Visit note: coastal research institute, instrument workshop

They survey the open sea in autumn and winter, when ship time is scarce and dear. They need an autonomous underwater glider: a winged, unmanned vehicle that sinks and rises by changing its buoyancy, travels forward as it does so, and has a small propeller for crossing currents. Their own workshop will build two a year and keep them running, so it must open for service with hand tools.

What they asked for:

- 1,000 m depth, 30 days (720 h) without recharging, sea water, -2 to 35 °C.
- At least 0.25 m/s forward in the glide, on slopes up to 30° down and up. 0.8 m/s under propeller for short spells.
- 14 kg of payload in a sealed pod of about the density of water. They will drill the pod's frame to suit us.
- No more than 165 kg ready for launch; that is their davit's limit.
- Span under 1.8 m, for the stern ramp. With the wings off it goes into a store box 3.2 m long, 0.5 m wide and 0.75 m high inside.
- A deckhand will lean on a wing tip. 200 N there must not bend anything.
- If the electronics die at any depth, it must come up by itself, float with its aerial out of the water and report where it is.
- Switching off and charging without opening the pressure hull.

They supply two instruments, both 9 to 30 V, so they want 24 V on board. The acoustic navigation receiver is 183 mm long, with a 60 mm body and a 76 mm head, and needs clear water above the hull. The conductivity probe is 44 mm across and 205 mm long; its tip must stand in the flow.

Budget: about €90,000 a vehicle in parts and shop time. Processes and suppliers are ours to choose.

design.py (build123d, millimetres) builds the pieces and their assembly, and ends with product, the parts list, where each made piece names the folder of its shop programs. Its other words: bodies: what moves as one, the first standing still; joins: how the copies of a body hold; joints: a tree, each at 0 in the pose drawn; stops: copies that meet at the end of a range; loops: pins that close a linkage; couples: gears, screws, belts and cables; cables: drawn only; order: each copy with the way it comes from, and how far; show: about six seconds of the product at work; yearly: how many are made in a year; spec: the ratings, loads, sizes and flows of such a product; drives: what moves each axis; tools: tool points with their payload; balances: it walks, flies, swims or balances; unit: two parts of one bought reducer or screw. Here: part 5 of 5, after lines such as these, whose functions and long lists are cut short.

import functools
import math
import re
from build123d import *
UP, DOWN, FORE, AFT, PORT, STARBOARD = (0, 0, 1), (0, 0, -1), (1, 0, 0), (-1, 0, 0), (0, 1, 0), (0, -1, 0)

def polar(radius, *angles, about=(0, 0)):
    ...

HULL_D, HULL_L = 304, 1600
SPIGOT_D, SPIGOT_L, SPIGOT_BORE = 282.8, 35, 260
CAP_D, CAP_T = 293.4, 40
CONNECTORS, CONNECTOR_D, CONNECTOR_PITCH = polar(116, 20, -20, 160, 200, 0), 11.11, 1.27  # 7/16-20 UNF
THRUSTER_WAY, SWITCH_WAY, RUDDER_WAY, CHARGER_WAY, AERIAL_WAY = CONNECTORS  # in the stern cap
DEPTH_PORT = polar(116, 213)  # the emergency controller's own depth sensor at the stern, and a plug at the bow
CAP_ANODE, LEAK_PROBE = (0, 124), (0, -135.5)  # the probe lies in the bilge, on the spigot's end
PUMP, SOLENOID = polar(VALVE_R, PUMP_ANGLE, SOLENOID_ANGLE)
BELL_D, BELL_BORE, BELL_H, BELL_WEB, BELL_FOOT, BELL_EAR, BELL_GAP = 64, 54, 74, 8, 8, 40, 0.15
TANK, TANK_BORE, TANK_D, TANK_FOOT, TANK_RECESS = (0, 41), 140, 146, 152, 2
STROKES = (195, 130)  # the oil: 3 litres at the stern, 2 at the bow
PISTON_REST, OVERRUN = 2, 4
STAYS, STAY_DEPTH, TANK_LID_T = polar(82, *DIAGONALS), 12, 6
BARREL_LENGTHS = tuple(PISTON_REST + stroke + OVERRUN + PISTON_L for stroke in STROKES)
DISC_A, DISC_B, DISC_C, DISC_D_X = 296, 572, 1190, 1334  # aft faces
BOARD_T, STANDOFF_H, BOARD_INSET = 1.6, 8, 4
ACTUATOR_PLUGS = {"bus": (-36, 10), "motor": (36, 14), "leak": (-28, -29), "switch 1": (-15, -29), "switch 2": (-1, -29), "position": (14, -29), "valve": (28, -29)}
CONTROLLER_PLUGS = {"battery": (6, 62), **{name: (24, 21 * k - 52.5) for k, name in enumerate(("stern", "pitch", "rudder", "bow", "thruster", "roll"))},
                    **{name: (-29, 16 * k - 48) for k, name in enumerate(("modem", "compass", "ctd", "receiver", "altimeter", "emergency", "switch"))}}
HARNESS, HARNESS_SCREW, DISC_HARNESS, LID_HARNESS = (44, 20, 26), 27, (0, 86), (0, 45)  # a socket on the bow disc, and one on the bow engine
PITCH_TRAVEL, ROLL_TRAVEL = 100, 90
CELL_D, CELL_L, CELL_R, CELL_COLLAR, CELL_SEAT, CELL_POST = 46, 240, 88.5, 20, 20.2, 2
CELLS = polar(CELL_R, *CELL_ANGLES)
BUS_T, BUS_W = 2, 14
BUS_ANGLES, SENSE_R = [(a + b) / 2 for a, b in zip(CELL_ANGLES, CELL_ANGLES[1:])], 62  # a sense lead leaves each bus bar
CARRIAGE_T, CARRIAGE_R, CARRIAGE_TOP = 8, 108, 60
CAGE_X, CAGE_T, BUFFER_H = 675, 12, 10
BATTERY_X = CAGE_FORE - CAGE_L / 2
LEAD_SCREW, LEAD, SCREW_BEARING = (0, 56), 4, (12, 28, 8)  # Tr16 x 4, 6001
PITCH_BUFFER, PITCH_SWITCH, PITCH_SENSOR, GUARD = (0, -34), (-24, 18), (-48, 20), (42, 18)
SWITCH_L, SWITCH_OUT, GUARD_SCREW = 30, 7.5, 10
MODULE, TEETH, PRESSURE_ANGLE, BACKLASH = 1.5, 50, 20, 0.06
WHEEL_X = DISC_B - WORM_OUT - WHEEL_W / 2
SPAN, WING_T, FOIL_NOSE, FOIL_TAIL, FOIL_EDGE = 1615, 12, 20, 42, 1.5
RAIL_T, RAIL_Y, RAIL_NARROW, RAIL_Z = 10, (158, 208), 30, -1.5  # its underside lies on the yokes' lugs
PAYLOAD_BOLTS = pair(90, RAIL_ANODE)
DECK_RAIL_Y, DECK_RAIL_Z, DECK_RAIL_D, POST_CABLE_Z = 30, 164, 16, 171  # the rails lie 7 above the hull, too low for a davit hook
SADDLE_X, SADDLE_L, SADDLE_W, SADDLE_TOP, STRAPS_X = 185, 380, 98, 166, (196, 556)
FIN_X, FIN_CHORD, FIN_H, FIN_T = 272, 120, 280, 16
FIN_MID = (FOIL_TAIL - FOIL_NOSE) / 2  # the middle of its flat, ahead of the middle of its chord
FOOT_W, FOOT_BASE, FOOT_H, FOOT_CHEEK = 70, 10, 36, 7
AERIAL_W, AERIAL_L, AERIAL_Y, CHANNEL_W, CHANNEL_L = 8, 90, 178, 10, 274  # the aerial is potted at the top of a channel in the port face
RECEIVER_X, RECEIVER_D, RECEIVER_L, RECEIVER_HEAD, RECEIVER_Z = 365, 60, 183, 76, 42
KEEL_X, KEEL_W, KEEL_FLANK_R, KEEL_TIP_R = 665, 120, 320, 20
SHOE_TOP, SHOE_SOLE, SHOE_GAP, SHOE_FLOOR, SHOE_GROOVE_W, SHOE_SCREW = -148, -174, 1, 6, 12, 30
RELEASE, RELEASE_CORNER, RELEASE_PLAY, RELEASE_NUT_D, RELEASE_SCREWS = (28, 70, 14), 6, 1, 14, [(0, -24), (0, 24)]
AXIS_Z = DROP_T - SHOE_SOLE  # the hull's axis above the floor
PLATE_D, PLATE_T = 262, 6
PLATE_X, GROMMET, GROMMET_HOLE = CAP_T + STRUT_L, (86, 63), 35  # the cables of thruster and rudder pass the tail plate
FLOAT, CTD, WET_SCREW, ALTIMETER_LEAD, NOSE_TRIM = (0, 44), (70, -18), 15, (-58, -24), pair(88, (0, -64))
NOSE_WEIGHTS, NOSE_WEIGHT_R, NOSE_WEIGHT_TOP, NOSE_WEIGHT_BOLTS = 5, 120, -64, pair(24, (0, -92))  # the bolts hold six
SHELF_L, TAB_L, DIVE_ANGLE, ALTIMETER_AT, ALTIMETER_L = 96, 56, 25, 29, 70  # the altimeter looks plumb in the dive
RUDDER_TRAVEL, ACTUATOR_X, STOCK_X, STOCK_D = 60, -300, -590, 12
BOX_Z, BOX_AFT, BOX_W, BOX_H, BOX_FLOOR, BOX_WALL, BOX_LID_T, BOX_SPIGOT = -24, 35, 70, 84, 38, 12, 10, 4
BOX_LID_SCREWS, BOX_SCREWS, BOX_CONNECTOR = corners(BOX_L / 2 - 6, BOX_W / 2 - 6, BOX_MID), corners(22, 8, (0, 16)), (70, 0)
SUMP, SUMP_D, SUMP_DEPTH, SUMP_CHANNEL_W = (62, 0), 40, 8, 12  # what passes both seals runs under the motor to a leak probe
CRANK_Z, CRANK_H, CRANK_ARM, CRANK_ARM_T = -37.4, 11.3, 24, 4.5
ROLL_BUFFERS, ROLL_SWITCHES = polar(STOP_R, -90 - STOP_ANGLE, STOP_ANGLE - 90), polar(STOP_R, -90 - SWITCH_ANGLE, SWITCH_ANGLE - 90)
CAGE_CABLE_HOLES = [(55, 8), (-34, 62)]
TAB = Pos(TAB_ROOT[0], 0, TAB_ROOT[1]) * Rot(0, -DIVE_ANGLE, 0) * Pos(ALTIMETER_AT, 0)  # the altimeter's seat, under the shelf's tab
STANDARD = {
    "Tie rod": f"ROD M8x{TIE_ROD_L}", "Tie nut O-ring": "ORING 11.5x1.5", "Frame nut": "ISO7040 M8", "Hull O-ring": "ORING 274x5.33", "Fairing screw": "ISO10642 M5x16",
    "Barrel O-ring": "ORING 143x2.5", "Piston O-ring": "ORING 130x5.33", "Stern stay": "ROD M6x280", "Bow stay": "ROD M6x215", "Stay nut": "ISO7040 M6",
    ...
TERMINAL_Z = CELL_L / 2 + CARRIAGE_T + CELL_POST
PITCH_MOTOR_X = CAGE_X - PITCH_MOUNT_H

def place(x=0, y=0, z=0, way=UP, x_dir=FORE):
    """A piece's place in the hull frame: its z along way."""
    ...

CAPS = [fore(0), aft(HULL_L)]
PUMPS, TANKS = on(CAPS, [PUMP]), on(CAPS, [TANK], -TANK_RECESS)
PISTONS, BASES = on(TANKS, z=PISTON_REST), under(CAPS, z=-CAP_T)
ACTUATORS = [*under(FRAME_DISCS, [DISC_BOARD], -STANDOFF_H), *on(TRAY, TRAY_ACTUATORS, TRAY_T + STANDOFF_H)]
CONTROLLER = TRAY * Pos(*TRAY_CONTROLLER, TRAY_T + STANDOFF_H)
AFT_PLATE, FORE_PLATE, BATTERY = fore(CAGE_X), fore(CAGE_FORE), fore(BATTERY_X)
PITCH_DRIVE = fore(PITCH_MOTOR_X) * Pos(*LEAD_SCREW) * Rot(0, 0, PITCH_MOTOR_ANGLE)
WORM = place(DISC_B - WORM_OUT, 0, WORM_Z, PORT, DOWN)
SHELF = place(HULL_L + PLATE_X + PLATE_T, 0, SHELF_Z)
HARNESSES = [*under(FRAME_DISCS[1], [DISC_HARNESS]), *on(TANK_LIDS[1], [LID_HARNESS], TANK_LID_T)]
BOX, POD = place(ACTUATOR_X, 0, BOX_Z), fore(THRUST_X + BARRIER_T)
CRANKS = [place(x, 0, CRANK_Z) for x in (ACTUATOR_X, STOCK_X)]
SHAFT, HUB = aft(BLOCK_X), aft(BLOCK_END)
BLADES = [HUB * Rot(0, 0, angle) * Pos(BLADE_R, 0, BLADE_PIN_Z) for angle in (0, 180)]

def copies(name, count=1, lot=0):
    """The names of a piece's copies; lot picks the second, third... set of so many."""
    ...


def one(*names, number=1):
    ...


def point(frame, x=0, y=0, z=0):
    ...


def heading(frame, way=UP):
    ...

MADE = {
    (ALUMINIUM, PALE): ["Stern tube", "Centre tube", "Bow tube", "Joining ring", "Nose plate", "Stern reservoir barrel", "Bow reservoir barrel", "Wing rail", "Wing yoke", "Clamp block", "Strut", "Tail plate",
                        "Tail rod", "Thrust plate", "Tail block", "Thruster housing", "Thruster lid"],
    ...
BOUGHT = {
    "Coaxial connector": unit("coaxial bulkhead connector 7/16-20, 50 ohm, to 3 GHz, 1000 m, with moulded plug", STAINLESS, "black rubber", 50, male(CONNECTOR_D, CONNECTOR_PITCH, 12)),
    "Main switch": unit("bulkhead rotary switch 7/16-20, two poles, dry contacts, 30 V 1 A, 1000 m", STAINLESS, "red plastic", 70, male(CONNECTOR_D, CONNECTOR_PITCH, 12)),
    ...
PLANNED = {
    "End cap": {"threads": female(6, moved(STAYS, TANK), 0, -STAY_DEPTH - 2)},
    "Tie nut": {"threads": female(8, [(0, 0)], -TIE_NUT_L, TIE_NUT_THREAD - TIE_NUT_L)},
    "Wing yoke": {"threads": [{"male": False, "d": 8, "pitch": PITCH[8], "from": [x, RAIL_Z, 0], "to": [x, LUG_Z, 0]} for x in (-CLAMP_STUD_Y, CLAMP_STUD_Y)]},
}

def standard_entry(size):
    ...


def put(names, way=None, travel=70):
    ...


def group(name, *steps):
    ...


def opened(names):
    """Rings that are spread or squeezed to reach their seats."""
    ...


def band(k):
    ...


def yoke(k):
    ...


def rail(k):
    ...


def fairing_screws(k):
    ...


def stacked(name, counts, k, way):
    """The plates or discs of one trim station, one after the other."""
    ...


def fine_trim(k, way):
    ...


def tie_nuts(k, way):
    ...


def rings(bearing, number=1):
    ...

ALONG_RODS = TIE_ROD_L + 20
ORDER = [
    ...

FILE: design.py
    put(copies("Battery bay spacer", 4), FORE, ALONG_RODS), put(["@fore bearing"], FORE, 500), put(copies("Payload bay spacer", 4), FORE, 500), put(["@bow disc"], FORE, 400), put(copies("Frame nut", 4), FORE, 400),
    put(["@tray"], UP, 140), put(copies("Tray screw", 2), FORE, 12), put(copies("Tray screw", 2, 1), AFT, 12), put(copies("Actuator board", 6)[2:] + one("Controller board"), UP, 100), put(copies("Board screw", 28)[8:], UP, 100),
    # Each joint is greased and drawn home in turn by nuts and a cross bar on the tie rods, the last by the tie nuts. The bow umbilical is plugged in while the engine is still outside its tube.
    put(one("Stern tube"), FORE, ALONG_RODS), put(["@ring 1"], FORE, 1100), put(one("Centre tube"), FORE, 1100), put(["@ring 2"], FORE, 560), put(one("Bow tube"), FORE, 500),
    put(["@Bow engine"], FORE, 320), *tie_nuts(1, FORE),
    group("rudder actuator", put(one("Rudder box")), opened(copies("Energiser O-ring", 2)), opened(copies("Rotary seal", 2)), put(one("Stock bush"), DOWN), put(rings("Rudder bearing"), UP),
          put(one("Rudder shaft"), UP, 110), put(["Leak probe-3"], UP), put(["Leak probe screw-3"], UP), put(one("Rudder motor", "Rudder motor shaft"), UP),
          put(copies("Rudder motor screw", 4), UP), put(one("Box O-ring"), UP), put(one("Rudder box lid"), UP), put(copies("Box lid screw", 4), UP), put(one("Angled connector"), UP),
          put(["Anode-3"], DOWN), put(["Anode screw-3"], DOWN)),
    group("linkage", put(one("Rudder link")), put(copies("Rudder crank", 2), DOWN), put(copies("Link shoulder screw", 2), UP), put(copies("Thrust washer", 2), UP)),
    group("shaft line", put(one("Tail block")), {"put": ["Stock bush-2"], "path": [[0, 0, -10], [0, 50, 0]]}, {"put": ["Stock bush-3"], "path": [[0, 0, 9], [0, 50, 0]]}, put(rings("Fore shaft bearing"), FORE),
          put(one("Propeller shaft"), AFT, 180), put(rings("Aft shaft bearing"), AFT), put(one("Inner magnetic hub"), FORE), put(one("Inner hub set screw"), UP)),
    group("barrier", put(one("Pressure barrier")), opened(one("Thruster O-ring"))),
    group("thruster lid", put(one("Thruster lid")), opened(["Thruster O-ring-2"]), put(["Angled connector-2"], FORE)),
    group("thruster", put(one("Thruster housing")), put(one("Thruster motor", "Thruster motor shaft"), FORE, 140), put(copies("Thruster motor screw", 4), AFT, 80), put(one("Outer magnetic hub"), AFT),
          put(one("Outer hub screw"), AFT), put(["@barrier"], AFT), put(["@thruster lid"], FORE), put(copies("Thruster lid screw", 4), FORE), put(one("Thrust plate"), AFT), put(copies("Barrier screw", 4), AFT),
          put(["@shaft line"], AFT), put(copies("Block screw", 4), FORE, 230), put(["Anode-4"], FORE, 230), put(["Anode screw-4"], FORE, 230)),
    group("tail frame", put(one("Tail plate")), opened(copies("Grommet", 2)), put(copies("Tail rod", 4), AFT), put(copies("Tail rod screw", 4), FORE), put(["@thruster"], AFT, 220),
          put(copies("Tail rod screw", 4, 1), AFT, 190), put(["@linkage"], PORT, 150), put(["@rudder actuator"], UP, 170), put(copies("Box screw", 4), FORE), opened(one("Rudder shaft circlip")), put(one("Crank set screw"), STARBOARD, 130),
          put(one("Buoyancy block"), PORT, 110), put(["Buoyancy block-2"], STARBOARD, 110), put(copies("Buoyancy block screw", 4), FORE)),
    group("nose shelf", put(one("Nose shelf")), put(one("Altimeter"), heading(TAB, DOWN)), put(copies("Wet sensor screw", 2, 2), heading(TAB))),
    group("nose frame", put(one("Nose plate")), opened(["Grommet-3"]), put(copies("Nose weight bolt", 2), AFT, 100), *stacked("Nose weight", [NOSE_WEIGHTS], 0, FORE), put(copies("Nose weight nut", 2), FORE),
          put(["@nose shelf"], FORE), put(copies("Shelf screw", 2), AFT), put(copies("Shelf nut", 2), FORE, 14),
          put(one("Emergency float", "CTD probe"), FORE, 180), put(copies("Wet sensor screw", 4), AFT), *fine_trim(2, AFT), *fine_trim(3, AFT)),
    put(copies("Strut", 4), AFT, 100), put(["@tail frame"], AFT), put(copies("Strut screw", 4), AFT, 700), put(copies("Strut", 4, 1), FORE, 100), put(["@nose frame"], FORE), put(copies("Strut screw", 4, 1), FORE, 320),
    group("fin", put(one("Fin")), put(one("Aerial"), PORT), {"put": one("Aerial potting"), "in_place": "poured"}),
    group("deck", put(one("Deck saddle")), put(one("Fin foot"), UP), put(copies("Foot screw", 4), UP), put(["@fin"], UP), put(copies("Fin bolt", 2), STARBOARD), put(copies("Fin nut", 2), PORT),
          put(copies("Receiver clamp", 2), UP), put(copies("Receiver screw", 4), UP, 100), put(one("Acoustic receiver"), FORE, 210), put(copies("Receiver set screw", 2), UP)),
    put(["@deck"], UP), {"put": copies("Band clamp", 2), "in_place": "wound"},
    *[part(k) for part in (band, yoke, rail) for k in range(2)],
    group("cradle", put(["@rail 1"]), put(["@yoke 1"], DOWN), put(["@yoke 2"], DOWN), put(["@rail 2"], UP), put(copies("Rail nut", 4), UP), put(copies("Rail bolt", 4), UP), put(copies("Rail bolt nut", 4), DOWN)),
    group("deck rails", put(["@band 1"]), put(copies("Deck rail", 2), FORE), put(copies("Deck rail washer", 2), AFT), put(copies("Deck rail screw", 2), AFT), put(["@band 2"], FORE),
          put(copies("Deck rail washer", 2, 1), FORE), put(copies("Deck rail screw", 2, 1), FORE)),
    group("keel", put(one("Keel shoe")), put(one("Weight release"), UP), put(copies("Release screw", 2), DOWN)),
    put(["@cradle"], DOWN, 220), put(["@deck rails"], UP, 170), put(copies("Clamp block", 4), UP), put(copies("Disc spring stack", 4), UP), put(copies("Clamp nut", 4), UP),
    put(["@keel"], DOWN), put(copies("Shoe screw", 2), DOWN),
    # All wet leads are laid and plugged in before the fairings go on.
    group("tail fairing", put(one("Upper tail fairing shell")), put(one("Lower tail fairing shell"), DOWN)), group("nose fairing", put(one("Nose fairing shell")), put(one("Lower nose fairing shell"), DOWN)),
    put(["@tail fairing"], AFT, 730), *fairing_screws(0), put(["@nose fairing"], FORE, 360), *fairing_screws(1), put(one("Float hatch"), UP), put(one("Tail cap"), AFT), put(copies("Tail cap screw", 4), AFT),
    group("rudder", put(one("Rudder")), put(one("Rudder stock"), UP), put(one("Rudder pin"), PORT)), put(["@rudder"], DOWN, 150), put(["Crank set screw-2"], STARBOARD, 150),
    put(copies("Spar", 2), PORT, 270), put(copies("Spar set screw", 2), UP, 140), put(one("Tail plane"), PORT, 120), put(["Tail plane-2"], STARBOARD, 120), put(copies("Spar screw", 2), UP, 150),
    group("propeller", put(one("Propeller hub")), put(copies("Propeller blade", 2), AFT), put(copies("Blade pin", 2), UP)), put(["@propeller"], AFT), put(one("Hub pin"), UP, 180),
    put(copies("Wing", 2), UP), put(copies("Wing bolt", 8), UP), put(copies("Wing nut", 8), DOWN), *fine_trim(0, DOWN), *fine_trim(1, DOWN),
    put(one("Drop weight"), DOWN), put(["Disc spring stack-5"], DOWN), put(one("Drop weight screw"), DOWN),
]

BODIES = {
    "hull": one("End cap"),
    "roll cage": [*one("Aft trunnion", "Fore trunnion", "Wheel key", "Worm wheel", "Wheel circlip", "Roll magnet", "Stop pin", "Aft cage plate", "Fore cage plate", "Pitch motor mount"), *copies("Roll bearing inner ring", 2),
                  *copies("Trunnion screw", 8), *copies("Guide rod", 2), *copies("Guide rod screw", 4), *copies("Pitch motor screw", 4), *copies("Screw bearing outer ring", 2), *copies("Rubber buffer", 2, 1),
                  *copies("Wire sensor screw", 2, 2), "Worm gear motor-2", "Draw-wire encoder-3"],
    "roll worm": one("Worm", "Worm set screw", "Worm bearing inner ring", "Worm circlip", "Worm gear motor shaft"),
    "battery": [*one("Lead nut", "Battery guard"), *copies("Lead nut screw", 4), *copies("Carriage plate", 2), *copies("Guide bush", 4), *copies("Tie bar", 3), *copies("Tie bar washer", 6), *copies("Tie bar screw", 6), *copies("Battery cell", 7),
                *copies("Bus bar", 6), *copies("Cable lug", 2), *copies("Terminal screw", 14), *copies("Guard screw", 2), *copies("Limit switch", 2, 1), *copies("Switch nut", 2, 1), "Draw-wire end stud-3"],
    "pitch screw": [*one("Lead screw", "Pitch coupling"), *copies("Pitch set screw", 2), *copies("Screw bearing inner ring", 2), *copies("Screw circlip", 2), "Worm gear motor shaft-2"],
    **{f"{end} pump shaft": [*one("Oil pump shaft", "Pump motor shaft", "Pump coupling", number=k + 1), *copies("Pump set screw", 2, k)] for k, end in enumerate(("stern", "bow"))},
    **{f"{end} piston": one("Reservoir piston", "Piston O-ring", "Draw-wire end stud", number=k + 1) for k, end in enumerate(("stern", "bow"))},
    "rudder drive": one("Rudder motor shaft", "Rudder shaft", "Rudder bearing inner ring", "Rudder shaft circlip", "Rudder crank", "Crank set screw", "Link shoulder screw", "Thrust washer"),
    "rudder link": one("Rudder link"),
    "rudder": [*one("Rudder stock", "Rudder", "Rudder pin"), *one("Rudder crank", "Crank set screw", "Link shoulder screw", "Thrust washer", number=2)],
    # the motor's shaft and the propeller's are two bodies, which the magnets turn as one up to 0.9 N m
    "propeller": [*one("Thruster motor shaft", "Outer magnetic hub", "Outer hub screw", "Inner magnetic hub", "Inner hub set screw", "Propeller shaft", "Fore shaft bearing inner ring", "Aft shaft bearing inner ring",
                       "Propeller hub", "Hub pin"), *copies("Blade pin", 2)],
    "blade 1": one("Propeller blade"),
    "blade 2": one("Propeller blade", number=2),
}


def joint(name, kind, base, moves, frame, span=None, way=UP, **more):
    return {"name": name, "type": kind, "on": base, "moves": moves, "at": point(frame), "axis": heading(frame, way), **({"range": span} if span else {}), **more}


def joined(first, second, how):
    return [[a, b, how] for a, b in zip(first, second * len(first) if len(second) == 1 else second)]


def cable(d, *way, body="hull", finish="black rubber"):
    """A cable through corners in the hull frame, each rounded to 3.2 d. A body's name hands the corners after it to that body."""
    stations = []
    for item in way:
        if isinstance(item, str):
            body = item
        else:
            stations.append((body, Vector(item) + Vector(0, 0, AXIS_Z)))
    legs = [(b - a).normalized() for (_, a), (_, b) in zip(stations, stations[1:])]
    through = [(*stations[0], legs[0])]
    for (body, corner), before, after in zip(stations[1:], legs, legs[1:]):
        lead = 3.2 * d * math.tan(math.radians(before.get_angle(after)) / 2)
        through += [(body, corner - before * lead, before), (body, corner + after * lead, after)][:2 if lead > 0.1 else 1]
    through.append((*stations[-1], legs[-1]))
    return {"d": d, "finish": finish, "through": [[body, [round(v, 2) for v in at], [round(v, 4) for v in along]] for body, at, along in through]}


def within(frame, *spots):
    """Spots of a frame, in the hull frame."""
    return [(frame * Pos(spot)).position - Vector(0, 0, AXIS_Z) for spot in spots]


def plug(board, name, rise):
    """The end of a cable: a corner over its plug, and the plug."""
    spot = (CONTROLLER_PLUGS if board is CONTROLLER else ACTUATOR_PLUGS)[name]
    return within(board, (*spot, BOARD_T + PLUG_H + rise), (*spot, BOARD_T + PLUG_H))


def over(x, side, top):
    """Up between the tray's edge and the spacer beside it."""
    return [(x, side * 99, 50), (x, side * (99 - 0.78 * (top - 50)), top)]


def trunk(lane, start, end):
    """Aft along the top of the bore, through the discs' notches."""
    return [(start, lane, TRUNK_RUN), (end, lane, TRUNK_RUN)]


def sense_lead(k):
    """From the edge of a bus bar, through the carriage plate, to the guard's underside."""
    end, x = BATTERY_X + (TERMINAL_Z + BUS_T / 2) * (-1) ** k, GUARD_X - 90 + 6 * (k // 2 if k % 2 else 10 - k // 2)
    edge, hole, inner = (polar(r, BUS_ANGLES[k])[0] for r in (math.hypot(*(Vector(CELLS[0]) + Vector(CELLS[1])) / 2) - BUS_W / 2, SENSE_R, 26))
    below = [(x, 12, -20)] if inner[0] < 0 else []
    return cable(1.2, (end, *edge), (end + 1.5 * (-1) ** k, *hole), (x, *hole), (x, *inner), *below, (x, 30, 0), body="battery", finish=GREY)


def engine_leads(k):
    """An engine's four leads, from their units to somewhere near the level of its lid: size, colour, plug and corners."""
    lid = BARREL_LENGTHS[k] + TANK_LID_T - 2 * TANK_RECESS
    ways = [(3.5, RED, "motor", [(17, -78, BELL_H + 142), (17, -78, BELL_H + 154)]), (2.5, BLACK_LEAD, "valve", [(*SOLENOID, 62), (*SOLENOID, lid - 30)]),
            (2.5, GREY, "position", [(9.9, TANK[1] - 9.9, lid + 9), (24, TANK[1] - 24, lid + 9)]),
            (2, GREY, "leak", [(-10, LEAK_PROBE[1], SPIGOT_L + 1.5), (-30, -132, SPIGOT_L + 1.5), (-56, -100, 80), (-56, -100, lid + 9), (-56, -56, lid + 9)])]
    return [(d, finish, name, within(CAPS[k], *way)) for d, finish, name, way in ways]


def stern_engine_cables():
    return [cable(d, *way, *plug(STERN_BOARD, name, 12), finish=finish) for d, finish, name, way in engine_leads(0)]


def bow_engine_cables():
    """To the socket on the engine's lid, and from the socket on the bow disc to the board."""
    turns = {"motor": [(1372, -34, -30), (LID_SOCKET, -34, 20)], "valve": [(LID_SOCKET, -SOLENOID[0], SOLENOID[1]), (LID_SOCKET, -44, -30), (LID_SOCKET, -40, 30)], "position": [(LID_SOCKET, -30, 44)], "leak": [(LID_SOCKET, 36, 30)]}
    lanes, z = {"motor": -15, "valve": -19, "position": -11, "leak": 18}, HARNESS_Z - HARNESS[1] / 2
    return [lead for d, finish, name, way in engine_leads(1) for lead in (
        cable(d, *way, *turns[name], (LID_SOCKET, lanes[name], z - 8), (LID_SOCKET, lanes[name], z), finish=finish),
        cable(d, (DISC_SOCKET, lanes[name], z), (DISC_SOCKET, lanes[name], 30), (DISC_D_X + 35.6, lanes[name], -10), *plug(BOW_BOARD, name, 12), finish=finish))]


def bow_cap_lead(way, lane):
    """From a bulkhead connector, over the reservoir, to the socket on its lid."""
    side, x = math.copysign(1, lane), 1550 - 2 * abs(lane)
    return cable(4, (BOW_SOCKET, *way), (1575, *way), (x, side * 82, 62), (x - 30, side * 64, 108), (x - 70, lane, 124), (LID_SOCKET, lane, 124), (LID_SOCKET, lane, HARNESS_Z + HARNESS[1] / 2), finish=GREY)


PLUG_H, TRUNK_RUN, RED, GREY, BLACK_LEAD = 8, 120, "red rubber", "grey rubber", "black rubber"
STERN_BOARD, BOW_BOARD, RUDDER_BOARD, THRUSTER_BOARD, PITCH_BOARD, ROLL_BOARD = ACTUATORS
RECEIVER_WAY, ALTIMETER_WAY, FLOAT_WAY, CTD_WAY, RELEASE_WAY = [(-y, z) for y, z in CONNECTORS]  # in the bow cap
DISC_SOCKET, LID_SOCKET, DISC_PLUG, LID_PLUG = (point(socket, z=z)[0] for z in (6, 18) for socket in HARNESSES)
HARNESS_Z, BOW_RUN = DISC_HARNESS[1], HULL_L + PLATE_X - 26
BOX_PLUG_Z, RELEASE_LEAD_Z = BOX_Z + BOX_H + BOX_LID_T + 14, SHOE_SOLE + SHOE_FLOOR + RELEASE[2] / 2
STERN_PLUG, BOW_PLUG, STERN_SOCKET, BOW_SOCKET = -CAP_T - 56, HULL_L + CAP_T + 56, 12 - CAP_T, HULL_L + CAP_T - 12
TRUNNION_MOUTH, CAGE_RUN, WET_X = WHEEL_X - 5, CAGE_X + CAGE_T + 5, HULL_L + PLATE_X + PLATE_T
GUARD_X, LUG_X, AERIAL_X, SWITCH_TAIL = BATTERY_X - CELL_L / 2 + 110, TERMINAL_Z + 2.5, FIN_X + FIN_MID, CELL_L / 2 + CARRIAGE_T + SWITCH_OUT - SWITCH_L

# Rails
#   Battery, 25.2 V 70 Ah (7 cells): lugs and six sense leads to the guard (20 A fuse, cut-off, balancing), then the umbilical to the controller's J1.
#     A charger, 29.8 V 3 A, takes the place of the blind plug on the stern cap's lower starboard connector: it feeds the battery through the controller's J8, a 5 A fuse and a diode.
#   Drive rail, 25.2 V 10 A: through the controller's fuse and Q1. One pole of the main switch in the stern cap holds Q1 on; its contacts are dry, so off is off in the sea too.
#     Its other pole arms the emergency controller, which therefore sleeps while the glider is off.
#     One pump runs at a time. Six bus cables (rail and CAN) go from the controller's J2 to J7 to each actuator board's J1, where a fuse and a 3.3 V converter follow.
#   Sensor rail, 25.2 V 0.75 A: switched by the controller, with RS-485, to the CTD probe, the acoustic receiver and the altimeter (bow cap).
#   5 V 1 A and 3.3 V 1 A: converters on the controller, for the modem (switched), the compass and its own logic.
#   Limit switches are fed only while their axis moves, and the CAN transceivers stand by between messages.
#   Mean draw on dives of 5.6 h to 1,000 m: pumping 1.1 litres 1 W, boards asleep 0.45, sensors a tenth of the time 0.3, compass 0.1, modem and surfacing 0.3, other drives 0.05,
#     solenoid valves 0.04 (330 s a dive, chopped to 0.2 A and 2 W once they have pulled in): 2.24 W. 720 h take 91% of the battery's 1,764 Wh.
# Loads and inputs
#   Stern and bow board: pump motor 6.5 A on the bridge (J2), solenoid valve 0.5 A (J7), the reservoir's draw-wire encoder (J6), leak probe (J3).
#     All that the bow cap carries passes one umbilical, whose loop of 600 lets the engine stand clear of its tube.
#   Rudder board: motor 0.6 A (J2), its encoder (J6) and the box's leak probe (J3), by the stern cap's upper starboard connector.
#   Thruster board: motor 2.4 A (J2) and its encoder (J6), by the stern cap's upper port connector.
#   Pitch board: motor 1 A (J2) and draw-wire encoder (J6), through the aft trunnion. The pitch switches reach the controller by the guard and the umbilical.
#   Roll board: motor 1 A (J2), encoder (J6) and both switches (J4, J5), along the trunk.
#   The worm gears lock by themselves: there are no brakes.
#   The emergency controller has its own cell and its own depth sensor. It lets the drop weight go when the controller's heartbeat stops or the depth passes 1,010 m.
#     Once its sensor reads less than 10 m it fires the float, which rides beside the glider on a slack tether, and feeds and keys the modem to send the position.
#     The roll and pitch boards centre the battery when the bus falls silent; without them, the float's beacon calls however the glider lies.
# Cables are tied to the spacers, rods and rails, and sleeved where they cross an edge: ties and sleeves aren't drawn
CABLES = [
    # battery
    cable(3.5, (BATTERY_X - LUG_X, CELLS[0][0], 21.6), (BATTERY_X - LUG_X, CELLS[0][0], 42), (BATTERY_X - LUG_X, -76, 68), (840, -76, 68), (870, -30, 58), (870, -20, 25), (870, 25, 25), body="battery"),
    cable(3.5, (BATTERY_X + LUG_X, CELLS[-1][0], 21.6), (BATTERY_X + LUG_X, CELLS[-1][0], 42), (BATTERY_X + LUG_X, 76, 68), (1000, 76, 68), (930, 42, 62), (890, 42, 62), (890, 42, 36), body="battery", finish=RED),
    cable(2.5, (BATTERY_X - SWITCH_TAIL, *PITCH_SWITCH), (850, *PITCH_SWITCH), (850, 25, 14), body="battery", finish=GREY),
    cable(2.5, (BATTERY_X + SWITCH_TAIL, *PITCH_SWITCH), (895, *PITCH_SWITCH), (895, 25, 14), body="battery", finish=GREY),
    cable(7, "battery", (GUARD_X, 44, 20), (990, 44, 20), (990, 0, -2.4), "roll cage", (CAGE_X, 0, -2.4), (TRUNNION_MOUTH + 20, 0, -2.4), "hull", (490, 0, -2.4), (402, 99, -2.4), *over(402, 1, 104), *plug(CONTROLLER, "battery", 28), finish=RED),
    *[sense_lead(k) for k in range(len(BUS_ANGLES))],
    # bus
    cable(6, *plug(STERN_BOARD, "bus", 26)[::-1], (DISC_A - 43.6, -84, -44), (412, -84, -44), *over(412, -1, 108), *plug(CONTROLLER, "stern", 30)),
    cable(6, *plug(BOW_BOARD, "bus", 26)[::-1], (DISC_D_X + 49.6, 84, -44), (1300, 84, -44), *trunk(17, 1300, 420), *plug(CONTROLLER, "bow", 38)),
    *[cable(4, *plug(CONTROLLER, name, rise)[::-1], *plug(board, "bus", rise)) for name, board, rise in (("rudder", RUDDER_BOARD, 15), ("thruster", THRUSTER_BOARD, 15), ("pitch", PITCH_BOARD, 27), ("roll", ROLL_BOARD, 27))],
    *stern_engine_cables(), *bow_engine_cables(),
    # pitch and roll
    cable(2.5, "roll cage", (PITCH_MOTOR_X - 0.75, 77, 20), (650, 77, 20), (662, *CAGE_CABLE_HOLES[0]), (CAGE_RUN, *CAGE_CABLE_HOLES[0]), (CAGE_RUN, 1.5, 4.2), (TRUNNION_MOUTH + 20, 1.5, 4.2),
          "hull", (508, 1.5, 4.2), (508, -40, 14), (544, -99, 24), *over(544, -1, 102), *plug(PITCH_BOARD, "motor", 24), finish=RED),
    cable(2.5, "roll cage", (661, -62, 20), (661, -74, 20), (661, -74, 62), (661, *CAGE_CABLE_HOLES[1]), (CAGE_RUN, *CAGE_CABLE_HOLES[1]), (CAGE_RUN, -1.5, 4.2), (TRUNNION_MOUTH + 20, -1.5, 4.2),
          "hull", (516, -1.5, 4.2), (516, -99, 4.2), *over(516, -1, 95), *plug(PITCH_BOARD, "position", 17), finish=GREY),
    cable(2.5, (530.25, 69.5, 38), (516, 69.5, 38), (516, 99, 32), *over(516, 1, 98), *plug(ROLL_BOARD, "motor", 20), finish=RED),
    cable(2.5, (DISC_C + 24, 8, 22), *trunk(8, DISC_C + 24, 560), *plug(ROLL_BOARD, "position", 42.4), finish=GREY),
    *[cable(2.5, (DISC_C + 28.5, *spot), (DISC_C + 42, *spot), *trunk(lane, DISC_C + 42, 550), *plug(ROLL_BOARD, name, 42.4), finish=GREY) for spot, lane, name in zip(ROLL_SWITCHES, (4.5, 11.5), ("switch 2", "switch 1"))],
    # through the stern cap
    *[cable(d, (STERN_SOCKET, y, z + dz), (200, y, z + dz), (260, math.copysign(108, y), 28 + dz), (x, math.copysign(108, y), 28 + dz), *over(x, math.copysign(1, y), 96), *plug(board, name, 18), finish=finish)
      for (y, z), board in ((THRUSTER_WAY, THRUSTER_BOARD), (RUDDER_WAY, RUDDER_BOARD)) for d, dz, x, name, finish in ((3, -2, 452, "motor", RED), (2.5, 2, 424, "position", GREY))],
    cable(2, (STERN_SOCKET, RUDDER_WAY[0] + 3, RUDDER_WAY[1]), (200, RUDDER_WAY[0] + 3, RUDDER_WAY[1]), (260, -104, 28), (432, -104, 28), *over(432, -1, 100), *plug(RUDDER_BOARD, "leak", 22), finish=GREY),
    cable(3, (10 - CAP_T, *DEPTH_PORT[0]), (200, *DEPTH_PORT[0]), (260, -92, -54), (322, -92, -54), (345, 21, 28), (364, 21, 28), finish=GREY),
    cable(3, (STERN_SOCKET, SWITCH_WAY[0], SWITCH_WAY[1] + 2), (200, SWITCH_WAY[0], SWITCH_WAY[1] + 2), (260, 99, 5), (334, 99, 5), *over(334, 1, 96), *plug(CONTROLLER, "switch", 18)),
    cable(3, (STERN_SOCKET, SWITCH_WAY[0], SWITCH_WAY[1] - 2), (200, SWITCH_WAY[0], SWITCH_WAY[1] - 2), (260, 92, 0), (320, 92, 0), (340, 30, 32), (364, 30, 32), finish=RED),
    cable(4, (STERN_SOCKET, *CHARGER_WAY), (200, *CHARGER_WAY), (260, -99, 5), (312, -99, 5), (312, 99, 16), *over(312, 1, 96), *plug(CONTROLLER, "switch", 18), finish=RED),
    cable(3, (STERN_SOCKET, *AERIAL_WAY), (200, *AERIAL_WAY), (260, 92, 20), (322, 92, 20), (335, -28, 42), (364, -28, 42)),  # coaxial
    cable(7, (STERN_PLUG, *THRUSTER_WAY), (-120, *THRUSTER_WAY), (-160, 91, 67), (-215, 91, 67), (-290, 20, 84), (-346, 0, 84), (-346, 0, 26)),
    cable(7, (STERN_PLUG, *RUDDER_WAY), (-120, *RUDDER_WAY), (-160, -91, 67), (-230, -91, 67), (-230, -50, BOX_PLUG_Z), (-230, -26, BOX_PLUG_Z)),
    cable(1.5, *within(BOX, *[(SUMP[0], y, BOX_FLOOR - SUMP_DEPTH + 1.5) for y in (10, 18)], (SUMP[0], 18, BOX_H - 9), (*BOX_CONNECTOR, BOX_H - 9), (*BOX_CONNECTOR, BOX_H - 2)), finish=GREY),
    cable(3, (AERIAL_X, 0, SADDLE_TOP + FOOT_BASE + AERIAL_Y), (AERIAL_X, 0, 154), (-70, 0, 154), (-125, 0, 122), (-125, 58, 120), (-125, 116, 62), (-125, 128, 24), (-125, *AERIAL_WAY), (STERN_PLUG, *AERIAL_WAY)),  # coaxial
    # modules and compass
    cable(3, (364, -50, 42), (345, -50, 42), (345, -99, 30), *over(345, -1, 100), *plug(CONTROLLER, "modem", 22), finish=GREY),
    cable(3, (364, 50, 42), (345, 50, 42), (345, 99, 30), *over(345, 1, 104), *plug(CONTROLLER, "emergency", 26), finish=GREY),
    cable(3, (440, 15, 42), (440, -15, 42), finish=RED),
    cable(3, (DISC_D_X - 14, -8, 75), (1300, -8, 75), *trunk(-16, 1270, 350), *plug(CONTROLLER, "compass", 40), finish=GREY),
    # through the bow cap
    *[bow_cap_lead(way, lane) for way, lane in ((RECEIVER_WAY, -5), (RELEASE_WAY, -11), (ALTIMETER_WAY, -17), (FLOAT_WAY, 5), (CTD_WAY, 11))],
    cable(9, (DISC_PLUG, HARNESS[0] / 2, HARNESS_Z), (DISC_PLUG, 50, HARNESS_Z), (DISC_PLUG, 114, -14), (1545, 114, -14), (1545, 114, 48), (LID_PLUG, 114, 48), (LID_PLUG, 44, HARNESS_Z), (LID_PLUG, HARNESS[0] / 2, HARNESS_Z)),
    *[cable(4, (DISC_SOCKET, lane, HARNESS_Z + HARNESS[1] / 2), *trunk(lane, DISC_SOCKET, 350), *plug(CONTROLLER, name, 42.4), finish=GREY) for lane, name in ((-11, "ctd"), (-6, "receiver"), (-1, "altimeter"))],

    cable(4, (DISC_SOCKET, 17, HARNESS_Z + HARNESS[1] / 2), (DISC_SOCKET, 17, TRUNK_RUN), *trunk(24, 1315, 440), *over(413, 1, 114)[::-1], (413, 99, 14), (413, 59, 36), finish=RED),
    *[cable(5, (WET_X, *unit_at), (BOW_RUN, *unit_at), (BOW_RUN, *way), (BOW_PLUG, *way)) for unit_at, way in ((CTD, CTD_WAY), (FLOAT, FLOAT_WAY))],
    cable(4, (KEEL_X, RELEASE[1] / 2, RELEASE_LEAD_Z), (KEEL_X, KEEL_W / 2, RELEASE_LEAD_Z), *[(KEEL_X, *spot) for spot in polar(155.6, *[15 * k - 37.5 for k in range(9)])], (KEEL_X, -5, 154.3),
          (1100, -5, 154.3), (1140, -5, POST_CABLE_Z), (1200, -5, POST_CABLE_Z), (1250, -5, 154.5), (1669.8, -5, 154.5), (1700, -5, 120), (BOW_RUN - 8, -5, 110), (BOW_RUN - 8, *RELEASE_WAY), (BOW_PLUG, *RELEASE_WAY)),
    cable(5, *within(SHELF * TAB, (0, -25, -8), (0, -58, -8)), (WET_X + SHELF_L / 2, *ALTIMETER_LEAD), (BOW_RUN, *ALTIMETER_LEAD), (BOW_RUN, *ALTIMETER_WAY), (BOW_PLUG, *ALTIMETER_WAY)),
    cable(5, (RECEIVER_X + RECEIVER_L, 0, 190), (570, 0, 190), (598, 0, POST_CABLE_Z), (640, 0, POST_CABLE_Z), (740, 0, 155), (1100, 0, 155), (1140, 0, POST_CABLE_Z), (1200, 0, POST_CABLE_Z), (1250, 0, 155), (1669.8, 0, 155), (1705, 0, 120), (BOW_RUN, 0, 110), (BOW_RUN, *RECEIVER_WAY), (BOW_PLUG, *RECEIVER_WAY)),
]

product = {
    "name": "Autonomous underwater glider robot",
    "yearly": 2,
    "pieces": {
        **{name: {"folder": name.lower().replace(" ", "_"), "material": material, "finish": finish, **PLANNED.get(name, {})} for (material, finish), names in MADE.items() for name in names},
        **{name: standard_entry(size) for name, size in STANDARD.items()},
        **BOUGHT,
    },
    "bodies": BODIES,
    "joins": [
        ["Nose fairing shell-1", "Lower nose fairing shell-1", "glue"], ["Upper tail fairing shell-1", "Lower tail fairing shell-1", "glue"], ["Roll magnet-1", "Fore trunnion-1", "glue"],
        *joined(copies("Clamp liner", 4), copies("Clamp band", 2) + copies("Wing yoke", 2), "glue"), *joined(copies("Band clamp", 2), one("Stern tube"), "clamp"),
        *joined(copies("Bladder clamp", 2), one("Stern oil bladder", "Bow oil bladder"), "clamp"), *joined(one("Fin", "Aerial"), one("Aerial potting"), "glue"),
        *joined(copies("Guide bush", 2), one("Carriage plate"), "press"), *joined(copies("Guide bush", 2, 1), ["Carriage plate-2"], "press"),
        *joined(copies("Stock bush", 3), one("Rudder box", "Tail block", "Tail block"), "press"), *joined(copies("Wing dowel", 2), one("Wing rail"), "press"), *joined(copies("Wing dowel", 2, 1), ["Wing rail-2"], "press"),
        *joined(one("Hub pin") + copies("Blade pin", 2), one("Propeller hub"), "press"), ["Stop pin-1", "Fore cage plate-1", "press"], ["Rudder pin-1", "Rudder-1", "press"],
        ["Float hatch-1", "Emergency float-1", "snap"],
        ["Roll bearing outer ring-2", "Fore bearing disc-1", "press"], ["Outer magnetic hub-1", "Inner magnetic hub-1", "magnet"],  # the hubs don't touch: the barrier stands between them
    ],
    "joints": [
        joint("roll", "hinge", "hull", "roll cage", BATTERY, [-ROLL_TRAVEL, ROLL_TRAVEL]),
        joint("roll worm", "hinge", "hull", "roll worm", WORM),
        joint("pitch", "slide", "roll cage", "battery", BATTERY, [-PITCH_TRAVEL, PITCH_TRAVEL]),
        joint("pitch screw", "hinge", "roll cage", "pitch screw", PITCH_DRIVE),
        *[joint(f"{end} pump", "hinge", "hull", f"{end} pump shaft", PUMPS[k]) for k, end in enumerate(("stern", "bow"))],
        # oil moves and holds each piston: the pump draws it toward the cap by 0.07 mm a turn, and the hull's vacuum of 0.4 bar draws it back while the solenoid valve is open
        *[joint(f"{end} buoyancy", "slide", "hull", f"{end} piston", PISTONS[k], [-PISTON_REST, STROKES[k] + OVERRUN], holds_by="load") for k, end in enumerate(("stern", "bow"))],
        joint("rudder", "hinge", "hull", "rudder drive", CRANKS[0], [-RUDDER_TRAVEL, RUDDER_TRAVEL]),
        joint("rudder link", "hinge", "rudder drive", "rudder link", CRANKS[0] * Pos(0, CRANK_ARM)),
        joint("rudder stock", "hinge", "hull", "rudder", CRANKS[1]),
        joint("propeller", "hinge", "hull", "propeller", HUB),
        # spin and thrust hold the blades open, and the flow of the glide holds them folded
        *[joint(f"blade {k + 1}", "hinge", "propeller", f"blade {k + 1}", blade, [0, 90], PORT, holds_by="load") for k, blade in enumerate(BLADES)],
    ],
    "loops": [{"between": ["rudder link", "rudder"], "at": point(CRANKS[1], 0, CRANK_ARM), "axis": list(UP)}],
    "couples": [
        {"follows": "roll worm", "drive": "roll", "ratio": -TEETH, "between": ["Worm-1", "Worm wheel-1"]},
        {"follows": "pitch screw", "drive": "pitch", "ratio": -360 / LEAD, "between": ["Lead screw-1", "Lead nut-1"], "unit": True},
    ],
    "stops": [
        *[{"joint": "pitch", "at": side * PITCH_TRAVEL, "between": [f"Carriage plate-{k + 1}", f"Rubber buffer-{k + 3}"]} for k, side in enumerate((-1, 1))],
        *[{"joint": f"{end} buoyancy", "at": at, "between": one("Reservoir piston", stop, number=k + 1)} for k, end in enumerate(("stern", "bow")) for at, stop in ((-PISTON_REST, "End cap"), (STROKES[k] + OVERRUN, "Reservoir lid"))],
        *[{"joint": f"blade {k}", "at": angle, "between": [f"Propeller blade-{k}", "Propeller hub-1"]} for k in (1, 2) for angle in (0, 90)],
    ],
    "drives": [
        {"joint": "roll", "by": one("Worm gear motor", "Worm gear motor shaft"), "rated": 9, "peak": 18, "speed": 10},  # the greased worm passes 28% at least; the battery asks 3.5 N m
        {"joint": "pitch", "by": one("Worm gear motor", "Worm gear motor shaft", number=2), "rated": 350, "peak": 700, "speed": 6},
        *[{"joint": f"{end} pump", "by": one("Pump motor", "Pump motor shaft", number=k + 1), "rated": 2.5, "peak": 4, "speed": 2820} for k, end in enumerate(("stern", "bow"))],
        {"joint": "rudder", "by": one("Rudder motor", "Rudder motor shaft"), "rated": 3.5, "peak": 5, "speed": 12},
        {"joint": "propeller", "by": one("Thruster motor", "Thruster motor shaft"), "rated": 0.53, "peak": 0.8, "speed": 4320},  # the bridge limits the current, so that the magnets never slip
    ],
    "tools": [{"on": "Wing rail-1", "at": point(place(*PAYLOAD_BOLTS[0], RAIL_Z)), "payload_kg": 14}],
    "balances": True,
    "cables": CABLES,
    "order": ORDER,
    "show": [
        {"move": {"pitch": PITCH_TRAVEL, "stern buoyancy": STROKES[0], "bow buoyancy": STROKES[1]}, "seconds": 1.2},  # dive: oil in, battery forward
        {"move": {"roll": 70, "rudder": 45}, "seconds": 1},  # turn
        {"move": {"pitch": -PITCH_TRAVEL, "roll": -70, "rudder": -45, "stern buoyancy": 0, "bow buoyancy": 0, "stern pump": 1080, "bow pump": 1080}, "seconds": 1.6},  # climb: oil out, battery aft
        {"move": {"pitch": 0, "roll": 0, "rudder": 0, "blade 1": 90, "blade 2": 90, "propeller": 360}, "seconds": 1},
        {"move": {"propeller": 1800}, "seconds": 1.4, "steady": True},  # run against a current
    ],
    "spec": {"grams": 137000, "size": [2900, SPAN, None], "depth_m": 1000, "volts": 24, "watts": 2.3, "run_hours": 720, "ip": 68, "use": "sea water, outdoor", "celsius": [-2, 35]},
}
